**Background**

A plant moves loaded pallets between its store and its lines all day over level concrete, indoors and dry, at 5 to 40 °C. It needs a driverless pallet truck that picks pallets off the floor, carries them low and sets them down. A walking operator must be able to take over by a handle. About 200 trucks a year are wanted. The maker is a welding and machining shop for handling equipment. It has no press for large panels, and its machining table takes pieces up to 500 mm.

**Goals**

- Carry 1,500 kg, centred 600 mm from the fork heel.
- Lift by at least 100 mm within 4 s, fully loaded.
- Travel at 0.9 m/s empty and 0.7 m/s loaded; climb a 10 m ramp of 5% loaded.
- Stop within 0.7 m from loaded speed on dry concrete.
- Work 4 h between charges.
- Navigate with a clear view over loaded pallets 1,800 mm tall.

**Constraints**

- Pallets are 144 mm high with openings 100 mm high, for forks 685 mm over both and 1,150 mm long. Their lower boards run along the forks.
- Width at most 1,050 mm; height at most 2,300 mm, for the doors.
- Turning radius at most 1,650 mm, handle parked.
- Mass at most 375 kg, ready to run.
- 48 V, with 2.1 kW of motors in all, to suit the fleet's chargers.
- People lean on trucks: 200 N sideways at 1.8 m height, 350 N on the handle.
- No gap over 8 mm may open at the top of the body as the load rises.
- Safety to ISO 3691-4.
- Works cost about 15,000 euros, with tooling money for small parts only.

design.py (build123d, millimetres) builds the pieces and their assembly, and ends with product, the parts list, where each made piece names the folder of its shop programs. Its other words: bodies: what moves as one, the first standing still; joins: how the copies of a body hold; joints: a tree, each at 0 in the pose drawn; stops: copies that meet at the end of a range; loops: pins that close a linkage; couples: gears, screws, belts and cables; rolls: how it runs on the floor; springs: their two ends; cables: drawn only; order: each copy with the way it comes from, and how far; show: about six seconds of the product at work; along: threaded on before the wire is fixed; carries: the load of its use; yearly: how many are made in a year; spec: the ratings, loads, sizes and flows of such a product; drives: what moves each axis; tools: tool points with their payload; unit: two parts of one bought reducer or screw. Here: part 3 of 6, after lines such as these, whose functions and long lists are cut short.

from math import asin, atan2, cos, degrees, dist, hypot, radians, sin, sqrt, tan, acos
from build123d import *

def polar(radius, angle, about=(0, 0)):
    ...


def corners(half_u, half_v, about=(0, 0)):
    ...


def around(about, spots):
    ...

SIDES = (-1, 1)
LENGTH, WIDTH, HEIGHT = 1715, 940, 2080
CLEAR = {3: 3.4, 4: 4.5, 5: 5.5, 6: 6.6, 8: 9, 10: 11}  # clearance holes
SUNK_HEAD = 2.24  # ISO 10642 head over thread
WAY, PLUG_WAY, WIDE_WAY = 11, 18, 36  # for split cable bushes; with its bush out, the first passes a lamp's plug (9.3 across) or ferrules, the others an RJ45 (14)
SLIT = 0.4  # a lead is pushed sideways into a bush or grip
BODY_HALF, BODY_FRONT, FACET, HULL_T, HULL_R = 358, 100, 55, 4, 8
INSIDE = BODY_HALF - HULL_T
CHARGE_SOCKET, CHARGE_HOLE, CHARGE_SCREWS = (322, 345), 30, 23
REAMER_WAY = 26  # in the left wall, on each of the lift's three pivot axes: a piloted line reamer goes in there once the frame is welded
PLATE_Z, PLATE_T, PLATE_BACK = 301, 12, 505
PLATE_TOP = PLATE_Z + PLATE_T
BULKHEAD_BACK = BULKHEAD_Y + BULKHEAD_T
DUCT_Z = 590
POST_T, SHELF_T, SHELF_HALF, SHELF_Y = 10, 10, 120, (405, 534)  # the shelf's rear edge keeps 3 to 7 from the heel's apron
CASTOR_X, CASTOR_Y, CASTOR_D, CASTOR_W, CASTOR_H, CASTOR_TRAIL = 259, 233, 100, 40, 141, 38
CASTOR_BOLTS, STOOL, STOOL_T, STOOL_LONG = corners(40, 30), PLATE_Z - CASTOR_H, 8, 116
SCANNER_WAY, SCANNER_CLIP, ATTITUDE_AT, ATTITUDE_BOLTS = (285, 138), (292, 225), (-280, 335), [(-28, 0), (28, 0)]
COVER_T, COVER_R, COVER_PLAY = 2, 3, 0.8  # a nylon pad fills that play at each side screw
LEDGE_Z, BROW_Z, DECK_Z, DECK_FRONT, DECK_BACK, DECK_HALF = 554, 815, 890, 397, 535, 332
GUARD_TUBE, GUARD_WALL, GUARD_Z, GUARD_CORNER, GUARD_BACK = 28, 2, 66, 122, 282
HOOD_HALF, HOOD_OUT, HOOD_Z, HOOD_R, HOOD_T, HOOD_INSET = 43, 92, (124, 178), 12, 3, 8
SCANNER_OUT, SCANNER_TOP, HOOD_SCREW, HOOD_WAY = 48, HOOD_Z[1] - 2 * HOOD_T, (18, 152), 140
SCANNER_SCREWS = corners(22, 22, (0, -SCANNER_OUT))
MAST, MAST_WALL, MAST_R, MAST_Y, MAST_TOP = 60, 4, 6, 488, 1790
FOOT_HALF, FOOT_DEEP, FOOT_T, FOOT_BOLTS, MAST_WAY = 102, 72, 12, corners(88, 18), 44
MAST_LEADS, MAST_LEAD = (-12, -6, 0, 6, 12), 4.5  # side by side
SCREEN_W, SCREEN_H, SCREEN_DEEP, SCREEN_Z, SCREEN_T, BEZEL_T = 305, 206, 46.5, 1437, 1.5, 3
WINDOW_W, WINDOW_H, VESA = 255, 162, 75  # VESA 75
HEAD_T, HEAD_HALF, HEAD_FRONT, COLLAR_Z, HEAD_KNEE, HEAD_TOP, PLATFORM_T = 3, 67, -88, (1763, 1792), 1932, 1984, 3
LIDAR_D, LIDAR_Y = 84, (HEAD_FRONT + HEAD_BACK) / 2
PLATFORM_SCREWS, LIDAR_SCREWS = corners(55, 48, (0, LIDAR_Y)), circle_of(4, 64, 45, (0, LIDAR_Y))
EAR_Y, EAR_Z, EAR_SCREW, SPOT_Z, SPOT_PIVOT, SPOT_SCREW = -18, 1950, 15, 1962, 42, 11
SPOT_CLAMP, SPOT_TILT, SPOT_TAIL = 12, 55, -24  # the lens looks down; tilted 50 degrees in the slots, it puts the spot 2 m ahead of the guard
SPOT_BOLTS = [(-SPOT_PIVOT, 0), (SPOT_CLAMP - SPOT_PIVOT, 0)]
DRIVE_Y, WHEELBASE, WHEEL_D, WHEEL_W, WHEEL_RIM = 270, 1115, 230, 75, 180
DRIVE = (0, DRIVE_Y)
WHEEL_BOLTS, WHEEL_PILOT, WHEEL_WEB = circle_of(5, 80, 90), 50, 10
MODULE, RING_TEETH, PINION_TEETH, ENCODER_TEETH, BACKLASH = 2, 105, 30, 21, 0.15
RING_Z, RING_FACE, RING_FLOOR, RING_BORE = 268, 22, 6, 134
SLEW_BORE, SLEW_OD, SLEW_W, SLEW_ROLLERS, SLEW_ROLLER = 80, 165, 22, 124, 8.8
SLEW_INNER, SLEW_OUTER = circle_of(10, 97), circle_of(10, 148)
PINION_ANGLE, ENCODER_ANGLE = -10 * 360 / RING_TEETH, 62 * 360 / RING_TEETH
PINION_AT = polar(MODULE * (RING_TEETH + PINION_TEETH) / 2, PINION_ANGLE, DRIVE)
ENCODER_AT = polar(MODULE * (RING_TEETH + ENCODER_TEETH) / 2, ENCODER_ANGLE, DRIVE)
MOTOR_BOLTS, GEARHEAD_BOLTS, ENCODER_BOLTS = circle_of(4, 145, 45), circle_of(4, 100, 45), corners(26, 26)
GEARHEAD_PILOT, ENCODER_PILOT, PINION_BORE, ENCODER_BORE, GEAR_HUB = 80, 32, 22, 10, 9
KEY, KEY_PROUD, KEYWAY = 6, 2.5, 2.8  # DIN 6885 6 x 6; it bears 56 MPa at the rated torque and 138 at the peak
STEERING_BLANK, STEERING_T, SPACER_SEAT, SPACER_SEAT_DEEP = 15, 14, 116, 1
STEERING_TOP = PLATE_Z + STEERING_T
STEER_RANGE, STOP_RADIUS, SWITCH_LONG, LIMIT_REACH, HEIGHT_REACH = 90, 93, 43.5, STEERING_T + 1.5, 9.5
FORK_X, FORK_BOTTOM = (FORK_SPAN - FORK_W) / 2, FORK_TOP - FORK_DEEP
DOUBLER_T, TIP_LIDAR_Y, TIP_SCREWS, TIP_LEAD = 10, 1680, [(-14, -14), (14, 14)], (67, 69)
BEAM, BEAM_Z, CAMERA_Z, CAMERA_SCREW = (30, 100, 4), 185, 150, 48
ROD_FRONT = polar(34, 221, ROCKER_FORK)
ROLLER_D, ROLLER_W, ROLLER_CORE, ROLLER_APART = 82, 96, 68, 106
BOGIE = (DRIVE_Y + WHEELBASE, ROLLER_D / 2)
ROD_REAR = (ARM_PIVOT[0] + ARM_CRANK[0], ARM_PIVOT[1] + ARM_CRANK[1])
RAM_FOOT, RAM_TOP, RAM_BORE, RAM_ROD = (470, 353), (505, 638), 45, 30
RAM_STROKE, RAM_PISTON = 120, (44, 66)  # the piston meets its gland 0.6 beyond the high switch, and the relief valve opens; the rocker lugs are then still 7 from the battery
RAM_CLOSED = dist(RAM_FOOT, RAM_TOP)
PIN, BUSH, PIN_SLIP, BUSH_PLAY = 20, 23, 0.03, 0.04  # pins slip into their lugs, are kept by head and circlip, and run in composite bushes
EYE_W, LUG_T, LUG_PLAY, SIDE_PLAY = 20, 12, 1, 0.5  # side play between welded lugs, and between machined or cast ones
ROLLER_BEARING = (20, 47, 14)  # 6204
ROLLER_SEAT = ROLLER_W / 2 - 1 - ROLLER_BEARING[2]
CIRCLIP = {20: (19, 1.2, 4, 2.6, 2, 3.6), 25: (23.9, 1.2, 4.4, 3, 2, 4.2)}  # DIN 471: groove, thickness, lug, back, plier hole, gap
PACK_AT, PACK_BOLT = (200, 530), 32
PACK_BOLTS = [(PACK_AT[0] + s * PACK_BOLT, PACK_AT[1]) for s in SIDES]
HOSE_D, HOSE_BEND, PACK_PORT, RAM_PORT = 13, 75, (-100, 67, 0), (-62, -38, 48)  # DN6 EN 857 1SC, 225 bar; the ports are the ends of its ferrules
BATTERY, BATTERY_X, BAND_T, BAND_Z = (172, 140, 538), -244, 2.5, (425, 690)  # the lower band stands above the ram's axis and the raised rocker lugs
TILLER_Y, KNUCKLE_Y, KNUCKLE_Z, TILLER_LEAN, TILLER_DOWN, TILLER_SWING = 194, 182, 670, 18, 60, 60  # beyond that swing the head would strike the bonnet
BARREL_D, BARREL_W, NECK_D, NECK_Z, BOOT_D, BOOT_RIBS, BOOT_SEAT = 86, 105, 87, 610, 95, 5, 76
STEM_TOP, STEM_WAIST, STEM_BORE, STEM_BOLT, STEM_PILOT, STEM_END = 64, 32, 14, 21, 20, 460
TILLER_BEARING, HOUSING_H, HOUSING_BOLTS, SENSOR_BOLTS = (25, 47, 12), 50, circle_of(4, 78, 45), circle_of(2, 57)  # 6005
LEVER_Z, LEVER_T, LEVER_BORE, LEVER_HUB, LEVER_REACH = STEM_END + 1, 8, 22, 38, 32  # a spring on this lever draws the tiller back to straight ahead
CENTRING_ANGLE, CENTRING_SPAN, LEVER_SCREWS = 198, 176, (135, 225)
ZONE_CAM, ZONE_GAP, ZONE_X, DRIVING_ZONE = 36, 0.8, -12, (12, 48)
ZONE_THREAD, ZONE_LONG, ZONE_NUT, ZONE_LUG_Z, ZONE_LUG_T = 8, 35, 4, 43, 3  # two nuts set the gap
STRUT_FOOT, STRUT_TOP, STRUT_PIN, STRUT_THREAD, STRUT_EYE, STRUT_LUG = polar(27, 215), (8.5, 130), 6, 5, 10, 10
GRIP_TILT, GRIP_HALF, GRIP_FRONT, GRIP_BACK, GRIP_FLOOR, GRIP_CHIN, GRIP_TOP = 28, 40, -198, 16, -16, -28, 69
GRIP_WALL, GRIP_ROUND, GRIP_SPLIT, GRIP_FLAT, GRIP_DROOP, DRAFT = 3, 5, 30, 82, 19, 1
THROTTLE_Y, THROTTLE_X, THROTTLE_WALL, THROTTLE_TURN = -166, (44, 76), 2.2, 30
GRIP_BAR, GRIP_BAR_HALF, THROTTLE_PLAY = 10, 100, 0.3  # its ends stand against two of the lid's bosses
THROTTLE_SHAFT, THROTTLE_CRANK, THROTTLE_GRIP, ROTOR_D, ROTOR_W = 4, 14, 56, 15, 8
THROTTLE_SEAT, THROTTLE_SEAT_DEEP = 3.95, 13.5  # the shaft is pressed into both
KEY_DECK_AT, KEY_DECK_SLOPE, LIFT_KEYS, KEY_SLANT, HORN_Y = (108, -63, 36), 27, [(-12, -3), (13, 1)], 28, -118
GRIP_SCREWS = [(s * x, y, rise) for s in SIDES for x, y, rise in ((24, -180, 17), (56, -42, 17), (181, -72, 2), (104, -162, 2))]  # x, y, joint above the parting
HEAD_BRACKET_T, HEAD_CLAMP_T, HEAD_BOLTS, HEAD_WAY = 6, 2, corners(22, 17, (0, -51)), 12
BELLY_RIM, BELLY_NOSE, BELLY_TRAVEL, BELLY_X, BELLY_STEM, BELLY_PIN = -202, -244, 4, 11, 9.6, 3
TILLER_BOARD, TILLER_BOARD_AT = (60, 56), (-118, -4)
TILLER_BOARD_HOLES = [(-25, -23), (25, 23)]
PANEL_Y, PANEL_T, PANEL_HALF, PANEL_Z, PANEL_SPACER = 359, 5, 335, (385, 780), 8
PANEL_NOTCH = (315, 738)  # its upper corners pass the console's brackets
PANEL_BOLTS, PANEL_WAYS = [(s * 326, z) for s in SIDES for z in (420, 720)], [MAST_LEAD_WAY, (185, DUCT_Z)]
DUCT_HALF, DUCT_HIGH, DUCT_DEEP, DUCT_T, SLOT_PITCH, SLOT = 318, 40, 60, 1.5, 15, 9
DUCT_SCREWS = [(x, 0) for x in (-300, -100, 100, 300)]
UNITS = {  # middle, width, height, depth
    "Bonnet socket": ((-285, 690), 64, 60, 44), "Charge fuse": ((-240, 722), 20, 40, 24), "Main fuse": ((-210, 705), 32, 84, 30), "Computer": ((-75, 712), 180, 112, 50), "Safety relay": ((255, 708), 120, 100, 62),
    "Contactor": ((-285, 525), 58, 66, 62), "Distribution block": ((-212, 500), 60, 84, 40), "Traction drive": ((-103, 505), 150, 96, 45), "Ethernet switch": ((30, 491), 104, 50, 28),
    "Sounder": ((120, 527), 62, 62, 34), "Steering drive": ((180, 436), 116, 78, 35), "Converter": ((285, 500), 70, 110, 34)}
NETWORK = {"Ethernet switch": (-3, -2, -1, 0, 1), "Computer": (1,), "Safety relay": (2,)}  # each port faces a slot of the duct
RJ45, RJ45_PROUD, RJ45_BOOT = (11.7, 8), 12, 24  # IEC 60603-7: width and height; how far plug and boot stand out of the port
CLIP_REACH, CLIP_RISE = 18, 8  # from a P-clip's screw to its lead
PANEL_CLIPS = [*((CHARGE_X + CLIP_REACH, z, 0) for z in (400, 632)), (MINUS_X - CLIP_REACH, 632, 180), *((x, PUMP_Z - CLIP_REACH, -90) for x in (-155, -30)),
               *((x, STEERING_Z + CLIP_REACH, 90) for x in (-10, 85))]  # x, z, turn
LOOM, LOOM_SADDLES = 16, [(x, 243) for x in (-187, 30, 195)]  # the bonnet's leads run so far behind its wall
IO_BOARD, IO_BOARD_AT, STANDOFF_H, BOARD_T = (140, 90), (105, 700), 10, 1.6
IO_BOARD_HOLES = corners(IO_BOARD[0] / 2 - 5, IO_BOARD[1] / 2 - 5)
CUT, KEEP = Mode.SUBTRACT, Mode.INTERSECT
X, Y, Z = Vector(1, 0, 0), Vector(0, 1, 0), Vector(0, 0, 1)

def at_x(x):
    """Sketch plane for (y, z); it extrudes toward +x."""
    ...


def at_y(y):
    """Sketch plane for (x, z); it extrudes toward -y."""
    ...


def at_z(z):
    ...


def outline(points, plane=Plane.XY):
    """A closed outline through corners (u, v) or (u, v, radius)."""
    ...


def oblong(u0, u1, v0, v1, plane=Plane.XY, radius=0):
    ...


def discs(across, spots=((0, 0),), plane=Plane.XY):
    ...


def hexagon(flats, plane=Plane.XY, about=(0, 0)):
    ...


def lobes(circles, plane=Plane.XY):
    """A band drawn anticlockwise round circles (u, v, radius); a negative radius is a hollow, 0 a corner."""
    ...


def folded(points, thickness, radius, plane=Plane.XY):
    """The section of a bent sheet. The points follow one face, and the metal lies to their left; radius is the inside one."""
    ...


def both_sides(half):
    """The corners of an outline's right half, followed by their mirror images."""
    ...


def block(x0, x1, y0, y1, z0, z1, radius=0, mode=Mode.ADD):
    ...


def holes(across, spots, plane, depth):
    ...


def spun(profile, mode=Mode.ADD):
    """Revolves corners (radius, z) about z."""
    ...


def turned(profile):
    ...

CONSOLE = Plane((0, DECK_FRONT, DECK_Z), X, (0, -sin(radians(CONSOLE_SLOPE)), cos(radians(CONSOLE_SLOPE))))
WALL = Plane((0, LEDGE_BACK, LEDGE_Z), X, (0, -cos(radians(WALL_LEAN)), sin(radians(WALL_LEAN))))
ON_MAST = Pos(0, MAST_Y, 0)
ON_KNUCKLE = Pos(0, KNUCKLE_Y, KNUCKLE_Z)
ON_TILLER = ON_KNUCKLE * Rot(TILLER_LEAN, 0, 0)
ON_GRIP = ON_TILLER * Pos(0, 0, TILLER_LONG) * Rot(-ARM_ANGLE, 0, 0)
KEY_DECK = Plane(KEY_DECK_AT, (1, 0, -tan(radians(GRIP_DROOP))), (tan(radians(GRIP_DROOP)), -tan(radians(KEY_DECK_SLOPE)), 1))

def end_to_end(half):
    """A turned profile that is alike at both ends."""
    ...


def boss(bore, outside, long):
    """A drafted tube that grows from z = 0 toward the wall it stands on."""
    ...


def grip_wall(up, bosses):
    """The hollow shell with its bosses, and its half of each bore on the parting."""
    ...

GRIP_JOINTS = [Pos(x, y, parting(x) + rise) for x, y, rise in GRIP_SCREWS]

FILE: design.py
BELLY_STEMS, BELLY_PIN_Y = [(s * BELLY_X, GRIP_SPLIT) for s in SIDES], GRIP_FRONT + GRIP_WALL + BELLY_PIN / 2 + 0.05
SENSOR_SEAT, SENSOR_SCREWS = TILLER_BOARD_AT[1], [(s * 13, THROTTLE_Y + 8.5) for s in SIDES]
KEY_SEATS = [Location(Plane((s * p.X, p.Y, p.Z), (s * u.X, u.Y, u.Z), (s * n.X, n.Y, n.Z)))
             for s in SIDES for p, u, n in ((KEY_DECK.from_local_coords(spot), KEY_DECK.x_dir.rotate(Axis((0, 0, 0), KEY_DECK.z_dir), KEY_SLANT), KEY_DECK.z_dir) for spot in LIFT_KEYS)]


def screw_wells():
    """The screws' heads go up these into the lower shell's towers."""
    return [at * turned([(0, -GRIP_WALL), (3.7, -GRIP_WALL), (3.7 + 80 * tan(radians(DRAFT / 2)), -83), (0, -83)]) for at in GRIP_JOINTS]


def make_grip_shell():
    posts = [*around((0, TILLER_BOARD_AT[0]), TILLER_BOARD_HOLES), *SENSOR_SCREWS]
    with BuildPart() as shell:
        grip_wall(-1, [*(at * boss(3.9, 12, -83) for at in GRIP_JOINTS), *(Pos(*spot, SENSOR_SEAT) * boss(2.3, 6.5, -30) for spot in posts)])
        add([at * boss(3.9, 12, -rise - 4) for at, (*_, rise) in zip(GRIP_JOINTS, GRIP_SCREWS)])
        add(screw_wells(), mode=CUT)
        holes(CLEAR[5], HEAD_BOLTS, at_z(GRIP_FLOOR), GRIP_WALL)
        holes(13, [(HEAD_WAY, 0)], at_z(-12), 26)
    return shell.part


def make_grip_lid():
    with BuildPart() as lid:
        grip_wall(1, [at * boss(2.8, 7.5, 30) for at in GRIP_JOINTS])
        block(-28.2, 28.2, HORN_Y - 7.2, HORN_Y + 7.2, GRIP_TOP - GRIP_WALL - 1, GRIP_TOP, 3, CUT)
        for seat in KEY_SEATS:
            holes(4, [tuple(seat.position)[:2]], at_z(seat.position.Z + 3), -9)  # for the key's lead
    return lid.part


def throttle_moulding():
    """A cup with two thumb wings, on a hub that runs on the grip bar; its axis is z. The bore is narrowest at the outer end."""
    (inner, outer), bore, pin, nose = THROTTLE_X, (GRIP_BAR + THROTTLE_PLAY) / 2, THROTTLE_SHAFT / 2, GRIP_HALF + 1
    wings = outline(both_sides([(10, -19, 12), (18, -9, 14), (32, -5, 4), (32, 5, 4), (18, 9, 14), (10, 19, 12)]), at_z(inner))
    floor, crank = outer - THROTTLE_WALL, Pos(0, -THROTTLE_CRANK, 0)
    extrude(wings, outer - inner, taper=DRAFT)
    extrude(offset(wings, -THROTTLE_WALL, mode=Mode.PRIVATE), floor - inner, taper=DRAFT, mode=CUT)
    spun([(0, nose), (bore + 1.9, nose), (bore + 2.3, floor), (0, floor)])
    add(crank * turned([(0, inner), (pin + 1.6, inner), (pin + 1.9, floor), (0, floor)]))
    add(crank * turned([(0, inner), (pin - 0.2, inner), (pin - 0.5, floor), (0, floor)]), mode=CUT)
    spun([(0, nose), (bore + 0.35, nose), (bore, outer), (0, outer)], CUT)


def make_throttle():
    with BuildPart() as throttle:
        throttle_moulding()
        holes(THROTTLE_SEAT, [(0, -THROTTLE_CRANK)], at_z(THROTTLE_X[0]), THROTTLE_SEAT_DEEP)
    return throttle.part


def make_throttle_shaft():
    with BuildPart() as shaft:
        Cylinder(THROTTLE_SHAFT / 2, 2 * THROTTLE_GRIP)
    return shaft.part


def make_grip_bar():
    with BuildPart() as bar:
        Cylinder(GRIP_BAR / 2, 2 * GRIP_BAR_HALF)
    return bar.part


BELLY_SEAT = BELLY_NOSE + GRIP_WALL + 1


def belly_moulding():
    """A cup on two hollow stems. Their shoulders stop it when pressed, and a cross pin holds it against the springs."""
    side = outline([(BELLY_RIM + 20, GRIP_CHIN - 2), (-233, -25, 16), (BELLY_NOSE, 13, 60), (BELLY_NOSE, 52, 22), (BELLY_RIM + 20, 63)], at_x(0))
    lean, stem, end = (BELLY_RIM - BELLY_NOSE) * tan(radians(DRAFT)), BELLY_STEM / 2, BELLY_PIN_Y + 3.5
    for inset, mode in ((0, Mode.ADD), (GRIP_WALL, CUT)):
        with BuildPart(mode=Mode.PRIVATE) as cup:
            extrude(offset(side, -inset, kind=Kind.INTERSECTION, mode=Mode.PRIVATE), GRIP_HALF + 2, both=True)
            extrude(outline(both_sides([(GRIP_HALF - inset + lean, 2 * BELLY_RIM - BELLY_NOSE), (GRIP_HALF - inset - lean, BELLY_NOSE)]), at_z(0)), 100, both=True, mode=KEEP)
            fillet([e for face in cup.faces().filter_by(lambda f: abs(f.normal_at().X) > 0.9) for e in face.edges() if e.center().Y < BELLY_RIM], GRIP_ROUND - inset)
        add(cup.part, mode=mode)
    block(-50, 50, BELLY_RIM, 0, -50, 100, mode=CUT)
    tube = turned([(2.6, BELLY_SEAT - 2), (8.5, BELLY_SEAT - 2), (8.5, BELLY_SEAT), (6.4, BELLY_SEAT), (6, BELLY_RIM), (stem + 0.1, BELLY_RIM), (stem, end), (3, end)])
    add([Pos(x, 0, z) * Rot(-90, 0, 0) * tube for x, z in BELLY_STEMS])
    extrude(discs(3, [(BELLY_NOSE + 0.6, z) for z in (19, 26, 33)], at_x(0)), 22, both=True)  # grip ribs


def make_belly_button():
    with BuildPart() as button:
        belly_moulding()
        holes(BELLY_PIN, [(BELLY_PIN_Y, GRIP_SPLIT)], at_x(-20), 40)
    return button.part


def make_belly_spring():
    with BuildPart() as spring:
        spun([(6.8, 0), (8, 0), (8, GRIP_FRONT - BELLY_SEAT), (6.8, GRIP_FRONT - BELLY_SEAT)])
    return spring.part


# ---------------------------------------------------------------- electrical plate and boards
def unit_screws(name):
    """The two holes in a unit's foot, about its middle."""
    _, wide, high, _ = UNITS[name]
    return [(s * max(wide / 2 - 10, 0) * (wide > 60), s * (high / 2 + 5)) for s in SIDES]


def slot_x(name, k):
    """The k-th slot of the duct from a unit's middle, about that middle."""
    u = UNITS[name][0][0]
    return (u // SLOT_PITCH + k + 0.5) * SLOT_PITCH - u


def duct_side(name):
    return 1 if UNITS[name][0][1] < DUCT_Z else -1


def make_electrical_plate():
    (low, high), (half, shoulder) = PANEL_Z, PANEL_NOTCH
    with BuildPart() as plate:
        extrude(outline(both_sides([(PANEL_HALF, low, 5), (PANEL_HALF, shoulder, 5), (half, shoulder, 5), (half, high, 5)]), at_y(0)), -PANEL_T)
        holes(CLEAR[6], PANEL_BOLTS, at_y(0), -PANEL_T)
        holes(4, [(unit[0][0] + u, unit[0][1] + v) for name, unit in UNITS.items() for u, v in unit_screws(name)], at_y(0), -PANEL_T)
        holes(4, [*around((0, DUCT_Z), DUCT_SCREWS), *(clip[:2] for clip in PANEL_CLIPS)], at_y(0), -PANEL_T)
        holes(4.2, around(IO_BOARD_AT, IO_BOARD_HOLES), at_y(0), -PANEL_T)
        holes(WIDE_WAY, PANEL_WAYS, at_y(0), -PANEL_T)
        holes(20, PACK_BOLTS, at_y(0), -PANEL_T)  # a key reaches the power pack's screws
    return plate.part


def board(size, spots):
    with BuildPart() as pcb:
        block(-size[0] / 2, size[0] / 2, -size[1] / 2, size[1] / 2, 0, BOARD_T)
        holes(3.2, spots, Plane.XY, BOARD_T)
    return pcb.part


def make_io_board():
    return board(IO_BOARD, IO_BOARD_HOLES)


def make_tiller_board():
    return board(TILLER_BOARD, TILLER_BOARD_HOLES)


# ---------------------------------------------------------------- bought parts, to their outer sizes
def screw(size):
    standard, (d, long) = size.split()[0], map(float, size.split()[1].lstrip("M").split("x"))
    r, tip = d / 2, min(0.12 * d, 0.6)
    shank = [(0, -long), (r - tip, -long), (r, tip - long)]
    with BuildPart() as piece:
        if standard == "ISO4762":
            head, top, key = {3: 2.75, 4: 3.5, 5: 4.25, 6: 5, 8: 6.5, 10: 8}[d], d, {3: 2.5, 4: 3, 5: 4, 6: 5, 8: 6, 10: 8}[d]
            spun([*shank, (r, 0), (head, 0), (head, 0.9 * d), (head - 0.1 * d, d), (0, d)])
        elif standard == "ISO10642":
            top, key = 0, d / 2 + 0.5
            spun([*shank, (r, r - SUNK_HEAD * r), (SUNK_HEAD * r, 0), (0, 0)])
        else:
            head, top, key = (0.95 if d < 6 else 0.875) * d, (0.55 if standard == "ISO7380" else 0.83) * d, d / 2 + 0.5
            spun([*(shank if standard == "ISO7380" else [(0, -long), (0.1 * d, -long), (r, 0.8 * d - long)]), (r, 0), (head, 0), (head, 0.2 * top), (0.8 * head, 0.7 * top), (0.45 * head, top), (0, top)])
        extrude(hexagon(key, at_z(top)), -0.45 * d, mode=CUT)
    return piece.part


def ring(bore, outside, high, low=0):
    with BuildPart() as piece:
        spun([(bore / 2, low), (outside / 2, low), (outside / 2, low + high), (bore / 2, low + high)])
    return piece.part


def nut(thread, flats, high):
    with BuildPart() as piece:
        extrude(hexagon(flats), high)
        holes(thread, [(0, 0)], Plane.XY, high)
    return piece.part


def circlip(shaft):
    groove, thick, lug, back, hole, gap = CIRCLIP[shaft]
    inner, apart = groove / 2, gap / 2 + hole
    with BuildPart() as clip:
        with BuildSketch() as flat:
            with Locations((0, 0.2 * back)):
                Circle(inner + 0.8 * back)
            with Locations((-apart, -0.6 * inner), (apart, -0.6 * inner)):
                Rectangle(2 * hole, inner + lug, align=(Align.CENTER, Align.MAX))
            Circle(inner + lug, mode=KEEP)
            Circle(inner, mode=CUT)
            Rectangle(gap, inner + 2 * lug, align=(Align.CENTER, Align.MAX), mode=CUT)
            fillet(flat.vertices(), 0.15 * back)
            with Locations(*((s * apart, -sqrt((inner + lug - hole) ** 2 - apart**2)) for s in SIDES)):
                Circle(hole / 2, mode=CUT)
        extrude(amount=thick)
    return clip.part


def make_slewing_inner():
    p, h, c = SLEW_ROLLERS / 2, SLEW_ROLLER * 0.707, SLEW_W / 2
    with BuildPart() as inner:
        spun([(SLEW_BORE / 2, 0), (p - 0.25, 0), (p - 0.25, c - h), (p, c - h), (p + h, c), (p, c + h), (p - 0.25, c + h), (p - 0.25, SLEW_W), (SLEW_BORE / 2, SLEW_W)])
        chamfer(inner.edges().filter_by(GeomType.CIRCLE).group_by(SortBy.RADIUS)[0], SLEW_W * 0.05)
        holes(5, SLEW_INNER, Plane.XY, SLEW_W)
    return inner.part


def make_slewing_outer():
    p, h, c = SLEW_ROLLERS / 2 + 0.25, SLEW_ROLLER * 0.707, SLEW_W / 2
    with BuildPart() as outer:
        spun([(p, 0), (SLEW_OD / 2, 0), (SLEW_OD / 2, SLEW_W), (p, SLEW_W), (p, c + h), (p + h, c), (p, c - h)])
        chamfer(outer.edges().filter_by(GeomType.CIRCLE).group_by(SortBy.RADIUS)[-1], SLEW_W * 0.05)
        with Locations(*((x, y, SLEW_W) for x, y in SLEW_OUTER)):
            CounterBoreHole(CLEAR[5] / 2, 4.75, 5.4)
    return outer.part


AXLE_Z, LAYSHAFT_X, HELICAL_Z, FIRST_STAGE = WHEEL_D / 2, 76, (241, 253), 4.8  # the gearbox's inside
HELICAL_R = LAYSHAFT_X / (1 + FIRST_STAGE)

def make_gearbox_housing():
    axle, big, roof = [(0, AXLE_Z)], LAYSHAFT_X - HELICAL_R, WHEEL_D + 4
    with BuildPart() as housing:
        extrude(discs(170, plane=at_z(roof)), RING_Z - roof)
        extrude(discs(2 * big + 12, [(LAYSHAFT_X, 0)], at_z(roof)), 26)
        extrude(discs(RING_BORE - 0.06, plane=at_z(RING_Z)), 4)
        extrude(lobes([(0, AXLE_Z, 76), (46, roof + 2, 0), (-46, roof + 2, 0)], at_x(43)), 62)
        extrude(discs(112, axle, at_x(12)), 32)
        extrude(discs(120, axle, at_x(105)), 6)
        extrude(discs(2 * big + 3, [(LAYSHAFT_X, 0)], at_z(HELICAL_Z[0] - 1)), 14, mode=CUT)
        holes(32.2, [(0, 0)], at_z(HELICAL_Z[0] - 1), 60)
        holes(138, axle, at_x(50), 46)
        holes(40.1, axle, at_x(0), 102)
        holes(22.1, [(LAYSHAFT_X, 0)], at_z(AXLE_Z + 40), HELICAL_Z[0] - AXLE_Z - 40)
        holes(5, SLEW_OUTER, at_z(RING_Z), -11)
    return housing.part


def make_gearbox_input():
    low, top = HELICAL_Z
    with BuildPart() as shaft:
        spun([(0, low), (HELICAL_R - 0.1, low), (HELICAL_R - 0.1, top + 2), (16, top + 2), (16, PLATE_Z - 4), (9.5, PLATE_Z - 4), (9.5, RING_Z - 2), (0, RING_Z - 2)])
        block(0, 12.3, -3, 3, RING_Z, PLATE_Z, mode=CUT)  # DIN 6885 6 x 6
    return shaft.part


def make_gearbox_layshaft():
    low, top = HELICAL_Z
    big = LAYSHAFT_X - HELICAL_R - 0.1
    return turned([(0, AXLE_Z + 46), (6.5, AXLE_Z + 46), (8.8, AXLE_Z + 67), (11, AXLE_Z + 67), (11, low), (big, low), (big, top), (0, top)])


def make_gearbox_output():
    """Wheel flange, shaft and crown wheel; z points to the wheel's web."""
    with BuildPart() as output:
        spun([(0, 10), (WHEEL_PILOT / 2 - 0.03, 10), (WHEEL_PILOT / 2 - 0.03, 0), (52, 0), (52, -11), (20, -11), (20, -52), (66, -52), (66, -66.8), (46, -69), (40, -62), (20, -62), (20, -100), (0, -100)])
        holes(10, WHEEL_BOLTS, Plane.XY, -11)
    return output.part


def make_wheel_hub():
    """Its web seats on the gearbox's flange at z = 0."""
    rim, half, pilot = WHEEL_RIM / 2, WHEEL_W / 2, WHEEL_PILOT / 2
    with BuildPart() as hub:
        spun([(pilot + 0.5, 0), (rim - 12, 0, 3), (rim - 10, -half), (rim, -half), (rim, half), (rim - 10, half), (rim - 12, WHEEL_WEB, 3), (pilot, WHEEL_WEB), (pilot, 0.5)])
        holes(CLEAR[10], WHEEL_BOLTS, Plane.XY, WHEEL_WEB)
    return hub.part


def make_drive_tyre():
    return turned(end_to_end([(WHEEL_RIM / 2, -WHEEL_W / 2), (WHEEL_D / 2 - 12, -WHEEL_W / 2), (WHEEL_D / 2, 3 - WHEEL_W / 2, 4)]))


MOTOR_H, BRAKE_H = 112, 35


def make_traction_stator():
    with BuildPart() as motor:
        block(-65, 65, -65, 65, 0, 12, 12)
        spun([(0, -3), (SLEW_BORE / 2 - 0.03, -3), (SLEW_BORE / 2 - 0.03, 0), (60, 0), (60, MOTOR_H - 4), (56, MOTOR_H), (0, MOTOR_H)])
        for z in range(24, MOTOR_H - 10, 12):
            extrude(discs(126, plane=at_z(z)), 4)
        block(-88, -55, -26, 26, 50, 100, 4)  # terminal box
        holes(65, [(0, 0)], at_z(15), MOTOR_H - 30)
        holes(19.1, [(0, 0)], at_z(-3), MOTOR_H + 3)
        holes(CLEAR[8], MOTOR_BOLTS, Plane.XY, 12)
    return motor.part


def make_traction_rotor():
    low, disc = RING_Z - STEERING_TOP, MOTOR_H + 3
    with BuildPart() as rotor:
        spun([(0, low), (9, low), (9.5, low + 0.5), (9.5, 18), (32, 18), (32, MOTOR_H - 18), (9.5, MOTOR_H - 18), (9.5, disc), (40, disc), (40, disc + 6), (7, disc + 6), (7, MOTOR_H + BRAKE_H + 6), (0, MOTOR_H + BRAKE_H + 6)])
        block(0, 12, -3, 3, low + 3, low + 28)  # its key
    return rotor.part


def make_traction_brake():
    return turned([(42, MOTOR_H), (51.5, MOTOR_H), (51.5, MOTOR_H + BRAKE_H), (8, MOTOR_H + BRAKE_H), (8, MOTOR_H + 9.3), (42, MOTOR_H + 9.3)])


def make_traction_encoder():
    low = MOTOR_H + BRAKE_H
    return turned([(9, low), (28, low), (28, low + 16, 3), (0, low + 16), (0, low + 7), (9, low + 7)])


GEARHEAD_H, GEARHEAD_FLANGE, SERVO_H, SHAFT_END = 100, 10, 100, RING_Z + 1 - STEERING_TOP


def make_steering_gearhead():
    nose = 2 - STEERING_T  # its output bearing stands in the pilot, close above the pinion
    with BuildPart() as head:
        block(-45, 45, -45, 45, 0, GEARHEAD_FLANGE, 6)
        extrude(discs(GEARHEAD_PILOT - 0.06, plane=at_z(nose)), GEARHEAD_H - nose)
        holes(30.1, [(0, 0)], at_z(nose), GEARHEAD_H - nose)
        holes(66, [(0, 0)], at_z(28), 60)
        holes(CLEAR[6], GEARHEAD_BOLTS, Plane.XY, GEARHEAD_FLANGE)
    return head.part


def make_gearhead_shaft():
    r, shoulder = PINION_BORE / 2, RING_Z + RING_FACE + GEAR_HUB - STEERING_TOP
    with BuildPart() as shaft:
        spun([(0, SHAFT_END), (r - 0.5, SHAFT_END), (r, SHAFT_END + 0.5), (r, shoulder), (15, shoulder), (15, 30), (32, 30), (32, 52), (7.1, 52), (7.1, 40), (0, 40)])
        block(0, r + KEY_PROUD, -KEY / 2, KEY / 2, SHAFT_END + 3, shoulder - 2)  # its key
    return shaft.part


def make_steering_stator():
    with BuildPart() as motor:
        extrude(outline([*both_sides([(12, -30), (30, -12), (30, 12), (12, 30)])], at_z(GEARHEAD_H)), SERVO_H)
        block(-12, 12, 28, 42, GEARHEAD_H + 40, GEARHEAD_H + 95, 2)  # power and encoder sockets
        holes(29, [(0, 0)], at_z(GEARHEAD_H + 10), 70)
        holes(14.1, [(0, 0)], at_z(GEARHEAD_H), 95)
    return motor.part


def make_steering_rotor():
    return turned([(0, 40.2), (7, 40.2), (7, GEARHEAD_H + 12), (14, GEARHEAD_H + 12), (14, GEARHEAD_H + 78), (7, GEARHEAD_H + 78), (7, GEARHEAD_H + 93), (0, GEARHEAD_H + 93)])


def make_steering_encoder():
    with BuildPart() as case:
        block(-32, 32, -32, 32, 0, 6, 4)
        spun([(0, -8), (ENCODER_PILOT / 2 - 0.03, -8), (ENCODER_PILOT / 2 - 0.03, 0), (29, 0), (29, 48, 3), (0, 48)])
        holes(ENCODER_BORE + 0.1, [(0, 0)], at_z(-8), 30)
        holes(CLEAR[4], ENCODER_BOLTS, Plane.XY, 6)
    return case.part


def make_encoder_shaft():
    low = RING_Z + RING_FACE - 11 - STEERING_TOP
    with BuildPart() as shaft:
        spun([(0, low), (4.5, low), (ENCODER_BORE / 2, low + 0.5), (ENCODER_BORE / 2, 20), (0, 20)])
        block(ENCODER_BORE / 2 - 1, 9, -9, 9, low, low + 22, mode=CUT)  # flat for the set screw
    return shaft.part


def proximity_switch(reach):
    """M12 x 1; its lock nut bears at z = 0."""
    top = SWITCH_LONG - reach
    with BuildPart() as switch:
        spun([(0, -reach), (6, -reach), (6, top - 4), (4, top), (0, top)])
        extrude(hexagon(17), 4)
    return switch.part


def make_castor_plate():
    with BuildPart() as plate:
        block(-50, 50, -42.5, 42.5, -4, 0, 8)
        extrude(discs(64, plane=at_z(-4)), -10)
        holes(CLEAR[8], CASTOR_BOLTS, Plane.XY, -4)
    return plate.part


CASTOR_AXLE = (CASTOR_TRAIL, CASTOR_D / 2 - CASTOR_H)


def make_castor_fork():
    with BuildPart() as fork:
        extrude(discs(64, plane=at_z(-14.1)), -6)
        for s in SIDES:
            extrude(lobes([(-18, -18, 0), (-24, -80, 9), (*CASTOR_AXLE, 13), (28, -18, 0)], at_x(s * (CASTOR_W / 2 + 1))), s * 4)
        extrude(discs(28, [(0, -29)], at_z(-20)), -52)  # spring
        extrude(discs(12, [CASTOR_AXLE], at_x(0)), CASTOR_W / 2 + 9, both=True)
    return fork.part


def make_castor_wheel():
    return turned(end_to_end([(6.05, -CASTOR_W / 2), (16, -CASTOR_W / 2), (18, -12), (36, -12), (38, -CASTOR_W / 2), (CASTOR_D / 2, -CASTOR_W / 2, 4)]))


def make_roller_core():
    seat, half, outer = ROLLER_BEARING[1] / 2 - 0.01, ROLLER_W / 2, ROLLER_CORE / 2
    return turned(end_to_end([(seat - 2.5, -ROLLER_SEAT), (seat, -ROLLER_SEAT), (seat, 0.5 - half), (seat + 0.5, -half), (outer - 0.5, -half), (outer, 0.5 - half)]))


def make_roller_tyre():
    half = ROLLER_W / 2 - 1
    return turned(end_to_end([(ROLLER_CORE / 2, -half), (ROLLER_D / 2, -half, 2.5)]))


def hose_end(port):
    """The hose's G 1/4 swivel nut and crimped ferrule, which ends at port and points to -x."""
    x, axis = port[0], port[1:]
    extrude(discs(18, [axis], at_x(x)), 34)
    extrude(hexagon(19, at_x(x + 34), axis), 18)


def make_ram_barrel():
    floor, gland = RAM_PISTON[0], RAM_PISTON[1] + RAM_STROKE
    with BuildPart() as barrel:
        spun([(0, 30), (27.5, 30), (27.5, 213), (25.5, 215), (RAM_ROD / 2 + 0.05, 215), (RAM_ROD / 2 + 0.05, gland), (RAM_BORE / 2, gland), (RAM_BORE / 2, floor), (0, floor)])
        extrude(lobes([(0, 0, 21), (21, 32, 0), (-21, 32, 0)], at_x(-EYE_W / 2)), EYE_W)
        holes(PIN + BUSH_PLAY, [(0, 0)], at_x(-EYE_W), 2 * EYE_W)
        extrude(discs(22, [(0, RAM_PORT[2])], at_y(-24)), 6)  # port, with an elbow
        block(-10, 8, RAM_PORT[1] - 8, -30, RAM_PORT[2] - 8, RAM_PORT[2] + 8)
        hose_end(RAM_PORT)
    return barrel.part


def make_ram_rod():
    low, high = RAM_PISTON
    with BuildPart() as rod:
        spun([(0, low), (RAM_BORE / 2 - 0.05, low), (RAM_BORE / 2 - 0.05, high), (RAM_ROD / 2, high), (RAM_ROD / 2, RAM_CLOSED - 42), (EYE_W / 2 - 1, RAM_CLOSED - 36), (EYE_W / 2 - 1, RAM_CLOSED - 15), (0, RAM_CLOSED - 15)])
        extrude(discs(42, [(0, RAM_CLOSED)], at_x(-EYE_W / 2)), EYE_W)
        holes(PIN + BUSH_PLAY, [(0, RAM_CLOSED)], at_x(-EYE_W), 2 * EYE_W)
    return rod.part


PACK_AXIS = [(0, 62)]


def make_pack_manifold():
    with BuildPart() as manifold:
        block(-48, 48, 0, 112, -24, 24, 6)
        hose_end(PACK_PORT)
        extrude(hexagon(19, at_x(-48), (40, 0)), -24)  # relief valve
        extrude(discs(13, [(40, 0)], at_x(48)), 50)  # lowering valve and its coil
        block(54, 92, 22, 58, -18, 18, 3)
        extrude(hexagon(17, at_x(48), (88, 0)), 14)  # flow valve
        block(-22, 22, 40, 84, -70, -24, 8)  # gear pump, suction pipe and filter
        extrude(discs(12, PACK_AXIS, at_z(-70)), -62)
        extrude(discs(56, PACK_AXIS, at_z(-132)), -16)
        holes(8, [(s * PACK_BOLT, 0) for s in SIDES], at_y(0), -18)
    return manifold.part


def make_pack_motor():
    with BuildPart() as motor:
        extrude(discs(84, PACK_AXIS, at_z(24)), 140)
        extrude(discs(44, [(62, 62)], at_z(70)), 72)  # start solenoid
        block(50, 74, 52, 72, 142, 152, 3)
    return motor.part


def make_pack_tank():
    with BuildPart() as tank:
        spun([(48, -24), (48, -158, 10), (0, -158), (0, -160), (50, -160, 12), (50, -24)])
        extrude(discs(24, [(0, -45)], at_x(48.5)), 18)  # breather
    return tank.part


def make_battery():
    wide, deep, high = BATTERY
    with BuildPart() as battery:
        block(-wide / 2, wide / 2, 0, deep, 0, high, 6)
        extrude(folded([(60, high), (60, high + 30), (-60, high + 30), (-60, high)], 8, 4, at_y(deep - 25)), 22)  # handle
        block(-12, 70, 25, 60, high, high + 24, 3)  # power, charge and data plug
    return battery.part


def make_charge_socket():
    with BuildPart() as socket:
        block(-31, 31, -19, 19, -8, 0, 8)
        spun([(0, -36), (14.5, -36), (14.5, HULL_T), (12, HULL_T), (12, -2), (0, -2)])
        holes(4, [(s * CHARGE_SCREWS, 0) for s in SIDES], Plane.XY, -8)
    return socket.part


def make_socket_cap():
    return turned([(10, 0.5), (12, 0.5), (12, HULL_T), (16.5, HULL_T), (16.5, HULL_T + 2.5, 1.5), (0, HULL_T + 2.5), (0, HULL_T), (10, HULL_T)])


def make_cable_clip():
    with BuildPart() as clip:
        block(-22, 7, -7, 7, -2, 0, 2)
        extrude(discs(14, [(-CLIP_REACH, -CLIP_RISE)], at_y(7)), 14)
        holes(10, [(-CLIP_REACH, -CLIP_RISE)], at_y(7), 14)
        holes(CLEAR[4], [(0, 0)], Plane.XY, -2)
    return clip.part


def make_loom_saddle():
    with BuildPart() as saddle:
        block(-14, 14, -14, 14, 0, 3, 2)
        extrude(discs(2 * LOOM - 3, [(0, LOOM)], at_x(-2)), 4)
        holes(2 * LOOM - 6, [(0, LOOM)], at_x(-2), 4)
    return saddle.part


def make_wiring_duct():
    count = int(DUCT_HALF // SLOT_PITCH)
    with BuildPart() as duct:
        block(-DUCT_HALF, DUCT_HALF, -DUCT_HIGH / 2, DUCT_HIGH / 2, 0, DUCT_DEEP - DUCT_T)
        block(-DUCT_HALF, DUCT_HALF, DUCT_T - DUCT_HIGH / 2, DUCT_HIGH / 2 - DUCT_T, DUCT_T, DUCT_DEEP, mode=CUT)
        with Locations(*(((k + 0.5) * SLOT_PITCH, 0, DUCT_T) for k in range(-count, count))):
            Box(SLOT, DUCT_HIGH, DUCT_DEEP, align=(Align.CENTER, Align.CENTER, Align.MIN), mode=CUT)
        holes(WIDE_WAY + 0.5, [(x, 0) for x, _ in PANEL_WAYS], Plane.XY, DUCT_T)
        holes(CLEAR[4], DUCT_SCREWS, Plane.XY, DUCT_T)
    return duct.part


def make_duct_lid():
    half = DUCT_HIGH / 2 + DUCT_T
    with BuildPart() as lid:
        block(-DUCT_HALF, DUCT_HALF, -half, half, DUCT_DEEP - DUCT_T - 1.5, DUCT_DEEP)
        block(-DUCT_HALF, DUCT_HALF, DUCT_T - half, half - DUCT_T, 0, DUCT_DEEP - DUCT_T, mode=CUT)
    return lid.part


PLUG_H = 40


def make_bonnet_plug():
    _, wide, high, _ = UNITS["Bonnet socket"]
    with BuildPart() as plug:
        extrude(oblong(2 - wide / 2, wide / 2 - 2, 8, 48, at_y(high / 2), 4), -PLUG_H)
        block(-12, 12, high / 2 - 14, high / 2 + 1, 44, 48)  # its latch
    return plug.part


def lead_grip(leads):
    holes(MAST_LEAD, [(x, 0) for x in leads], at_z(-10), 20)
    for k, x in enumerate(leads):
        block(x - SLIT / 2, x + SLIT / 2, *sorted((0, SIDES[k % 2] * MAST)), -10, 10, mode=CUT)


def make_shelf_grip():
    seat = MAST_WAY / 2 + 0.6
    with BuildPart() as grip:
        spun([(0, -2), (seat + 3, -2), (seat + 3, 0), (seat, 0), (seat, SHELF_T - 1.5), (seat - 1.5, SHELF_T), (0, SHELF_T)])
        lead_grip(MAST_LEADS)
    return grip.part


def make_mast_grip():
    inside = MAST / 2 - MAST_WALL + 0.04
    with BuildPart() as grip:
        block(-inside, inside, -inside, inside, -9, 0, MAST_R - MAST_WALL)
        block(1 - MAST / 2, MAST / 2 - 1, 1 - MAST / 2, MAST / 2 - 1, 0, 2, MAST_R)
        lead_grip([x for x in MAST_LEADS if x])
    return grip.part


def cable_bush(hole, long):
    r = hole / 2
    with BuildPart() as bush:
        spun([(r - 1.75, -long), (r - 0.4, -long), (r + 0.04, 0.8 - long), (r + 0.04, 0), (r + 1.25, 0), (r + 1.25, 1.5), (r - 1.75, 1.5, 0.8)])
        block(0, hole, -SLIT / 2, SLIT / 2, -long, 2, mode=CUT)
    return bush.part


def dowel(across, long):
    r = across / 2 + 0.005
    return turned([(0, 0), (r - 0.05 * across, 0), (r, 0.2 * across), (r, long, 0.08 * across), (0, long)])


def make_tube_plug():
    bore = GUARD_TUBE / 2 - GUARD_WALL + 0.04
    return turned([(bore - 2, -12), (bore - 0.6, -12), (bore, -11), (bore, 0), (GUARD_TUBE / 2, 0), (GUARD_TUBE / 2, 3, 2), (0, 3), (0, 1), (bore - 2, 1)])


def make_hull_plug():
    r = REAMER_WAY / 2 + 0.04
    return turned([(r - 1.5, -HULL_T), (r - 0.5, -HULL_T), (r, 0.8 - HULL_T), (r, 0), (r + 1.5, 0), (r + 1, 1), (0, 1), (0, -0.5), (r - 1.5, -0.5)])


def make_attitude_sensor():
    with BuildPart() as sensor:
        block(-35, 35, -20, 20, 0, 3, 3)
        block(-22, 22, -20, 20, 3, 24, 3)
        holes(CLEAR[4], ATTITUDE_BOLTS, Plane.XY, 3)
    return sensor.part


def make_corner_lidar():
    low, top = HOOD_Z[0], SCANNER_TOP
    with BuildPart() as lidar:
        block(-28, 28, -SCANNER_OUT - 28, 28 - SCANNER_OUT, low, top, 5)
        with Locations((0, -SCANNER_OUT, low)):
            Cone(20, 23, 32, align=(Align.CENTER, Align.CENTER, Align.MAX))
        holes(3, SCANNER_SCREWS, at_z(top), -8)
    return lidar.part


def make_tip_lidar():
    with BuildPart() as lidar:
        block(-19, 19, -19, 19, -18, 0, 3)
        extrude(discs(35, plane=at_z(-18)), -19)
        holes(3, TIP_SCREWS, Plane.XY, -8)
    return lidar.part


def make_pallet_camera():
    with BuildPart() as camera:
        extrude(oblong(-56, 56, -16, 16, at_y(0), 6), 27)
        extrude(oblong(-35, 35, -11, 11, at_y(0), 6), -3)
        holes(4, [(s * CAMERA_SCREW, 0) for s in SIDES], at_y(0), 9)
    return camera.part


LIDAR_BASE, LIDAR_H = 50, HEIGHT - HEAD_TOP - PLATFORM_T


def make_top_lidar():
    with BuildPart() as base:
        extrude(discs(LIDAR_D, [(0, LIDAR_Y)]), LIDAR_BASE)
        extrude(discs(LIDAR_D - 6, [(0, LIDAR_Y)], at_z(LIDAR_BASE)), LIDAR_H - LIDAR_BASE - 2)
        extrude(discs(LIDAR_D, [(0, LIDAR_Y)], at_z(LIDAR_H - 2)), 2)
        chamfer(base.edges().group_by(Axis.Z)[-1], 1.5)
        holes(24, [(0, LIDAR_Y)], at_z(LIDAR_H), -0.5)
        holes(4, LIDAR_SCREWS, Plane.XY, 9)
    return base.part


def make_side_lamp():
    with BuildPart() as lamp:
        block(-24, 24, -16, 16, 0, 20)
        chamfer(lamp.edges().filter_by(Axis.Z), 4)
        with Locations(*((s * EAR_SCREW, 0, 20) for s in SIDES)):
            CounterBoreHole(CLEAR[3] / 2, 3, 7)
    return lamp.part


def make_spot_lamp():
    front, back = -110, -58
    with BuildPart() as lamp:
        extrude(outline(both_sides([(26, front, 4), (35, front + 9, 4), (35, back, 4)]), at_z(-17)), 45)
        extrude(outline(both_sides([(24, front + 3, 4), (32, front + 11, 4), (32, back - 3, 4)]), at_z(-23)), 6)
        extrude(oblong(-22, 22, front + 8, back - 8, at_z(-23), 8), 1.5, mode=CUT)  # lens
        holes(4, corners(26.5, 13, (0, (front + back) / 2 + 3)), at_z(-23), 2)  # screws of its rim
        extrude(oblong(back - 2, SPOT_TAIL, -9, 9, at_x(0), 4), 22, both=True)
        for s in SIDES:
            holes(5, SPOT_BOLTS, at_x(s * 22), -s * 9)
    return lamp.part


def make_touch_panel():
    back = SCREEN_T + 5
    with BuildPart() as panel:
        block(-136, 136, -88, 88, back, SCREEN_DEEP, 4)
        block(0.5 - WINDOW_W / 2, WINDOW_W / 2 - 0.5, 0.5 - WINDOW_H / 2, WINDOW_H / 2 - 0.5, SCREEN_DEEP, SCREEN_DEEP + 1.5, 2)
        extrude(discs(12, corners(VESA / 2, VESA / 2), at_z(SCREEN_T)), 5)
        holes(4, corners(VESA / 2, VESA / 2), at_z(SCREEN_T), 10)
    return panel.part


def make_screen_post():
    long = SCREEN_DEEP - SCREEN_T
    with BuildPart() as post:
        extrude(hexagon(5.5), long)
        holes(3, [(0, 0)], Plane.XY, 11)
        holes(3, [(0, 0)], at_z(long), -11)
    return post.part


def button(head):
    """Head of a 22 mm panel button, with its threaded neck."""
    return turned([(0, -12), (11, -12), (11, 0), *head])


MUSHROOM = [(15, 0), (15, 7), (27, 9), (28, 15, 3), (23, 27, 4), (0, 28)]


def contact_block(half_x, half_y, deep):
    with BuildPart() as contacts:
        extrude(discs(29, plane=at_z(-COVER_T)), -12)
        block(-half_x, half_x, -half_y, half_y, -deep, -COVER_T - 12, 2)
        holes(22, [(0, 0)], Plane.XY, -13)
    return contacts.part


def make_boot():
    high, pitch, neck, ribs = NECK_Z - LEDGE_Z, 10.5, STEM_TOP / 2 + 1, []  # its collar sits in the ledge, and the stem turns in it
    for k in range(BOOT_RIBS):
        ribs += [(BOOT_D / 2 - 11, 0.3 + k * pitch), (BOOT_D / 2 + 0.6, 0.3 + (k + 0.5) * pitch, 0.8)]
    top, inner = 0.3 + BOOT_RIBS * pitch, [(p[0] - 3, p[1]) for p in ribs[::-1]]
    collar = [(inner[-1][0], -1.8), (BOOT_SEAT / 2 - 0.02, -1.8), (BOOT_SEAT / 2 - 0.02, 0), (BOOT_SEAT / 2 + 2, 0), (BOOT_SEAT / 2 + 2, 1.8)]
    return turned([*collar, *ribs[1:], (BOOT_D / 2 - 11, top), (BOOT_D / 2 - 11, high), (neck, high), (neck, top - 1), (BOOT_D / 2 - 14, top - 1), *inner])


def make_tiller_sensor():
    with BuildPart() as sensor:
        spun([(18.2, -19), (34, -19), (34, 0), (22, 0), (22, -4), (18.2, -4)])
        holes(CLEAR[3], SENSOR_BOLTS, Plane.XY, -19)
    return sensor.part


STRUT_END = polar(hypot(*STRUT_TOP), degrees(atan2(STRUT_TOP[1], STRUT_TOP[0])) + TILLER_LEAN)
STRUT_LONG = dist(STRUT_FOOT, STRUT_END)


def make_strut_screw():
    r, thread, top = STRUT_PIN / 2, STRUT_THREAD / 2, STRUT_EYE + 4.5
    with BuildPart() as piece:
        spun([(0, -9.5), (thread - 0.5, -9.5), (thread, -9), (thread, -2.4), (1.93, -2.4), (1.93, 0), (r, 0), (r, STRUT_EYE), (5, STRUT_EYE), (5, top - 0.4), (4.6, top), (0, top)])
        extrude(hexagon(3, at_z(top)), -2.4, mode=CUT)
    return piece.part


def strut_half(eye, profile):
    with BuildPart() as half:
        spun(profile)
        extrude(discs(12, [(0, eye)], at_x(0)), STRUT_EYE / 2 - 0.15, both=True)
        holes(STRUT_PIN + 0.1, [(0, eye)], at_x(-9), 18)
    return half.part


def make_strut_tube():
    top = STRUT_LONG - 16
    return strut_half(STRUT_LONG, [(3.05, top - 70), (7.5, top - 70), (7.5, top - 2), (2.9, top + 1), (2.9, top + 12), (0, top + 12), (0, top - 4), (3.05, top - 4)])


def make_strut_rod():
    return strut_half(0, [(0, 4), (2.9, 4), (2.9, 12), (3, 12), (3, STRUT_LONG - 66), (0, STRUT_LONG - 66)])


def make_zone_sensor():
    """M8 x 1; its face is at z = 0, and looks at the cam."""
    r = ZONE_THREAD / 2
    return turned([(0, 0), (r - 0.4, 0), (r, 0.4), (r, ZONE_LONG - 5), (3.3, ZONE_LONG - 5), (3.3, ZONE_LONG), (0, ZONE_LONG)])


def make_centring_spring():
    """It lies along x, with a loop round each post."""
    long, outer, wire = CENTRING_SPAN - LEVER_REACH, 8, 2
    eye = outer - wire - STRUT_PIN / 2
    with BuildPart() as spring:
        extrude(discs(2 * outer, plane=at_x(eye + outer - 1)), long - 2 * (eye + outer - 1))
        holes(2 * (outer - wire), [(0, 0)], at_x(eye + outer + 1), long - 2 * (eye + outer + 1))
        for across, mode in ((2 * outer, Mode.ADD), (2 * (outer - wire), CUT)):
            extrude(discs(across, [(eye, 0), (long - eye, 0)]), wire / 2, both=True, mode=mode)
    return spring.part


SENSOR_BACK = THROTTLE_Y + 9.3


def make_throttle_sensor():
    nose = BELLY_PIN_Y + BELLY_PIN / 2 + BELLY_TRAVEL + 0.5
    with BuildPart() as sensor:
        block(-17, 17, THROTTLE_Y - 6, THROTTLE_Y + 13, SENSOR_SEAT, SENSOR_SEAT + 3, 2)
        extrude(outline([(SENSOR_BACK, SENSOR_SEAT + 1), (SENSOR_BACK, GRIP_SPLIT + 13, 9), (nose, GRIP_SPLIT + 13, 8), (nose, SENSOR_SEAT + 1)], at_x(0)), ROTOR_W / 2, both=True)
        # The belly switch is on only while the button's steel pin rests over this tongue's tip, so a lost pin or a dead switch stops the truck.
        block(-4, 4, BELLY_PIN_Y - 1, nose + 1, GRIP_SPLIT - 10, GRIP_SPLIT - BELLY_PIN / 2 - 1)
        holes(ROTOR_D + 0.1, [(THROTTLE_Y, GRIP_SPLIT)], at_x(-ROTOR_W), 2 * ROTOR_W)
        holes(3.2, SENSOR_SCREWS, at_z(SENSOR_SEAT), 3)
    return sensor.part


def make_throttle_rotor():
    """It clears the grip bar, and its lever's eye is slit, so the shaft pushes in by hand."""
    with BuildPart() as rotor:
        extrude(discs(ROTOR_D, plane=at_z(-ROTOR_W / 2)), ROTOR_W + 0.3)
        extrude(lobes([(0, 0, ROTOR_D / 2 + 1), (0, -THROTTLE_CRANK, THROTTLE_SHAFT)], at_z(ROTOR_W / 2 + 0.3)), 4)
        for across, spot in ((GRIP_BAR + 1, (0, 0)), (THROTTLE_SHAFT - 0.06, (0, -THROTTLE_CRANK))):
            holes(across, [spot], at_z(-ROTOR_W), 3 * ROTOR_W)
        block(-SLIT / 2, SLIT / 2, -THROTTLE_CRANK - 2 * THROTTLE_SHAFT, -THROTTLE_CRANK, 0, 2 * ROTOR_W, mode=CUT)
    return rotor.part


def key(half_x, half_y, low, top, radius):
    with BuildPart() as piece:
        block(-half_x, half_x, -half_y, half_y, low, top, radius)
        fillet(piece.edges().group_by(Axis.Z)[-1], 2)
    return piece.part


def make_horn_key():
    with BuildPart() as horn:
        add(key(34, 12, 0, 7, 8))
        block(-28, 28, -7, 7, -10, 0, 3)
    return horn.part


def unit(name, fins=0, studs=0):
    """A case on a foot with two holes, and terminal strips along its upper and lower edge, with the network's plugs in their ports."""
    _, wide, high, deep = UNITS[name]
    with BuildPart() as case:
        block(-wide / 2, wide / 2, -high / 2 - 10, high / 2 + 10, 0, 2, 3)
        block(-wide / 2, wide / 2, -high / 2 + 4, high / 2 - 4, 2, deep - 8 * bool(fins + studs), 2)
        block(2 - wide / 2, wide / 2 - 2, -high / 2, high / 2, 8, deep - 8)
        for k in range(fins):
            x = (k - (fins - 1) / 2) * (wide - 8) / (fins - 1)
            block(x - 1.5, x + 1.5, 8 - high / 2, high / 2 - 8, deep - 8, deep)
        for k in range(studs):
            extrude(hexagon(10, at_z(deep - 8), (0, (k - (studs - 1) / 2) * (high - 24) / (studs - 1))), 8)
        for k in NETWORK.get(name, ()):
            port = Plane((slot_x(name, k), duct_side(name) * high / 2, deep / 2), X * -duct_side(name), Y * duct_side(name))
            extrude(oblong(-RJ45[0] / 2, RJ45[0] / 2, -RJ45[1] / 2, RJ45[1] / 2, port), RJ45_PROUD)
            extrude(oblong(-1.6, 1.6, 0, RJ45[1] / 2 + 3, port), RJ45_PROUD / 2)  # its latch
            extrude(discs(7, plane=port), RJ45_BOOT)
        holes(CLEAR[4], unit_screws(name), Plane.XY, 2)
    return case.part


# ---------------------------------------------------------------- where each copy stands
HERE = [Location()]


def across(spot, x, way=1):
    """A place on the transverse axis through spot (y, z), whose z points along x."""
    return Location(Plane((x, *spot), Z * way, X * way))


def between(a, b, x=0):
    """A place at a (y, z) whose z points to b."""
    return Location(Plane((x, *a), X, (0, b[0] - a[0], b[1] - a[1])))


def on(place, spots, z=0, flip=False):
    """Places at the spots of a face; flip turns them to point the other way."""
    return [place * Pos(u, v, z) * Rot(180 * flip, 0, 0) for u, v in spots]


def pair(inner, thick, middle=0):
    """Two plates that are drawn from x = 0, one each side of the middle."""
    return [Pos(middle - inner - thick, 0, 0), Pos(middle + inner, 0, 0)]


def side_wall(s, spot, x):
    return Location(Plane((s * x, *spot), Y, X * s))


FORKS = [s * FORK_X for s in SIDES]
ON_DRIVE, ON_PLATE, ON_STEERING = Pos(*DRIVE, 0), Pos(0, 0, PLATE_TOP), Pos(0, 0, STEERING_TOP)
ON_WHEEL = across((DRIVE_Y, AXLE_Z), 0, -1)
ON_PINION = Pos(*PINION_AT, 0) * Rot(0, 0, PINION_ANGLE + 180 + 180 / PINION_TEETH)
ON_ENCODER = Pos(*ENCODER_AT, 0) * Rot(0, 0, ENCODER_ANGLE + 180 + 180 / ENCODER_TEETH)
ON_PACK = Pos(PACK_AT[0], BULKHEAD_BACK, PACK_AT[1])
ON_CASTORS = [Pos(s * CASTOR_X, CASTOR_Y, CASTOR_H) for s in SIDES]
ON_STEM, ON_SPOT = Pos(0, TILLER_Y, 0), ON_MAST * Pos(0, HEAD_FRONT, SPOT_Z)
ON_EARS = [ON_MAST * side_wall(s, (EAR_Y, EAR_Z), HEAD_HALF) for s in SIDES]

ON_STRUT, ON_ZONE = ON_KNUCKLE * between(STRUT_FOOT, STRUT_END), ON_TILLER * Pos(ZONE_X, 0, 0)
ON_THROTTLES = [ON_GRIP * across((THROTTLE_Y, GRIP_SPLIT), 0, s) for s in SIDES]
ON_SOCKET = side_wall(-1, CHARGE_SOCKET, INSIDE)
ON_PANEL = Pos(0, PANEL_Y, 0) * Rot(90, 0, 0)
ON_CONSOLE, ON_WALL = Location(CONSOLE), Location(WALL)
ROLLERS = [across((BOGIE[0] + s * ROLLER_APART / 2, BOGIE[1]), x) for x in FORKS for s in SIDES]
ROD_ENDS = [between(a, b, x) for x in FORKS for a, b in ((ROD_FRONT, ROD_REAR), (ROD_REAR, ROD_FRONT))]
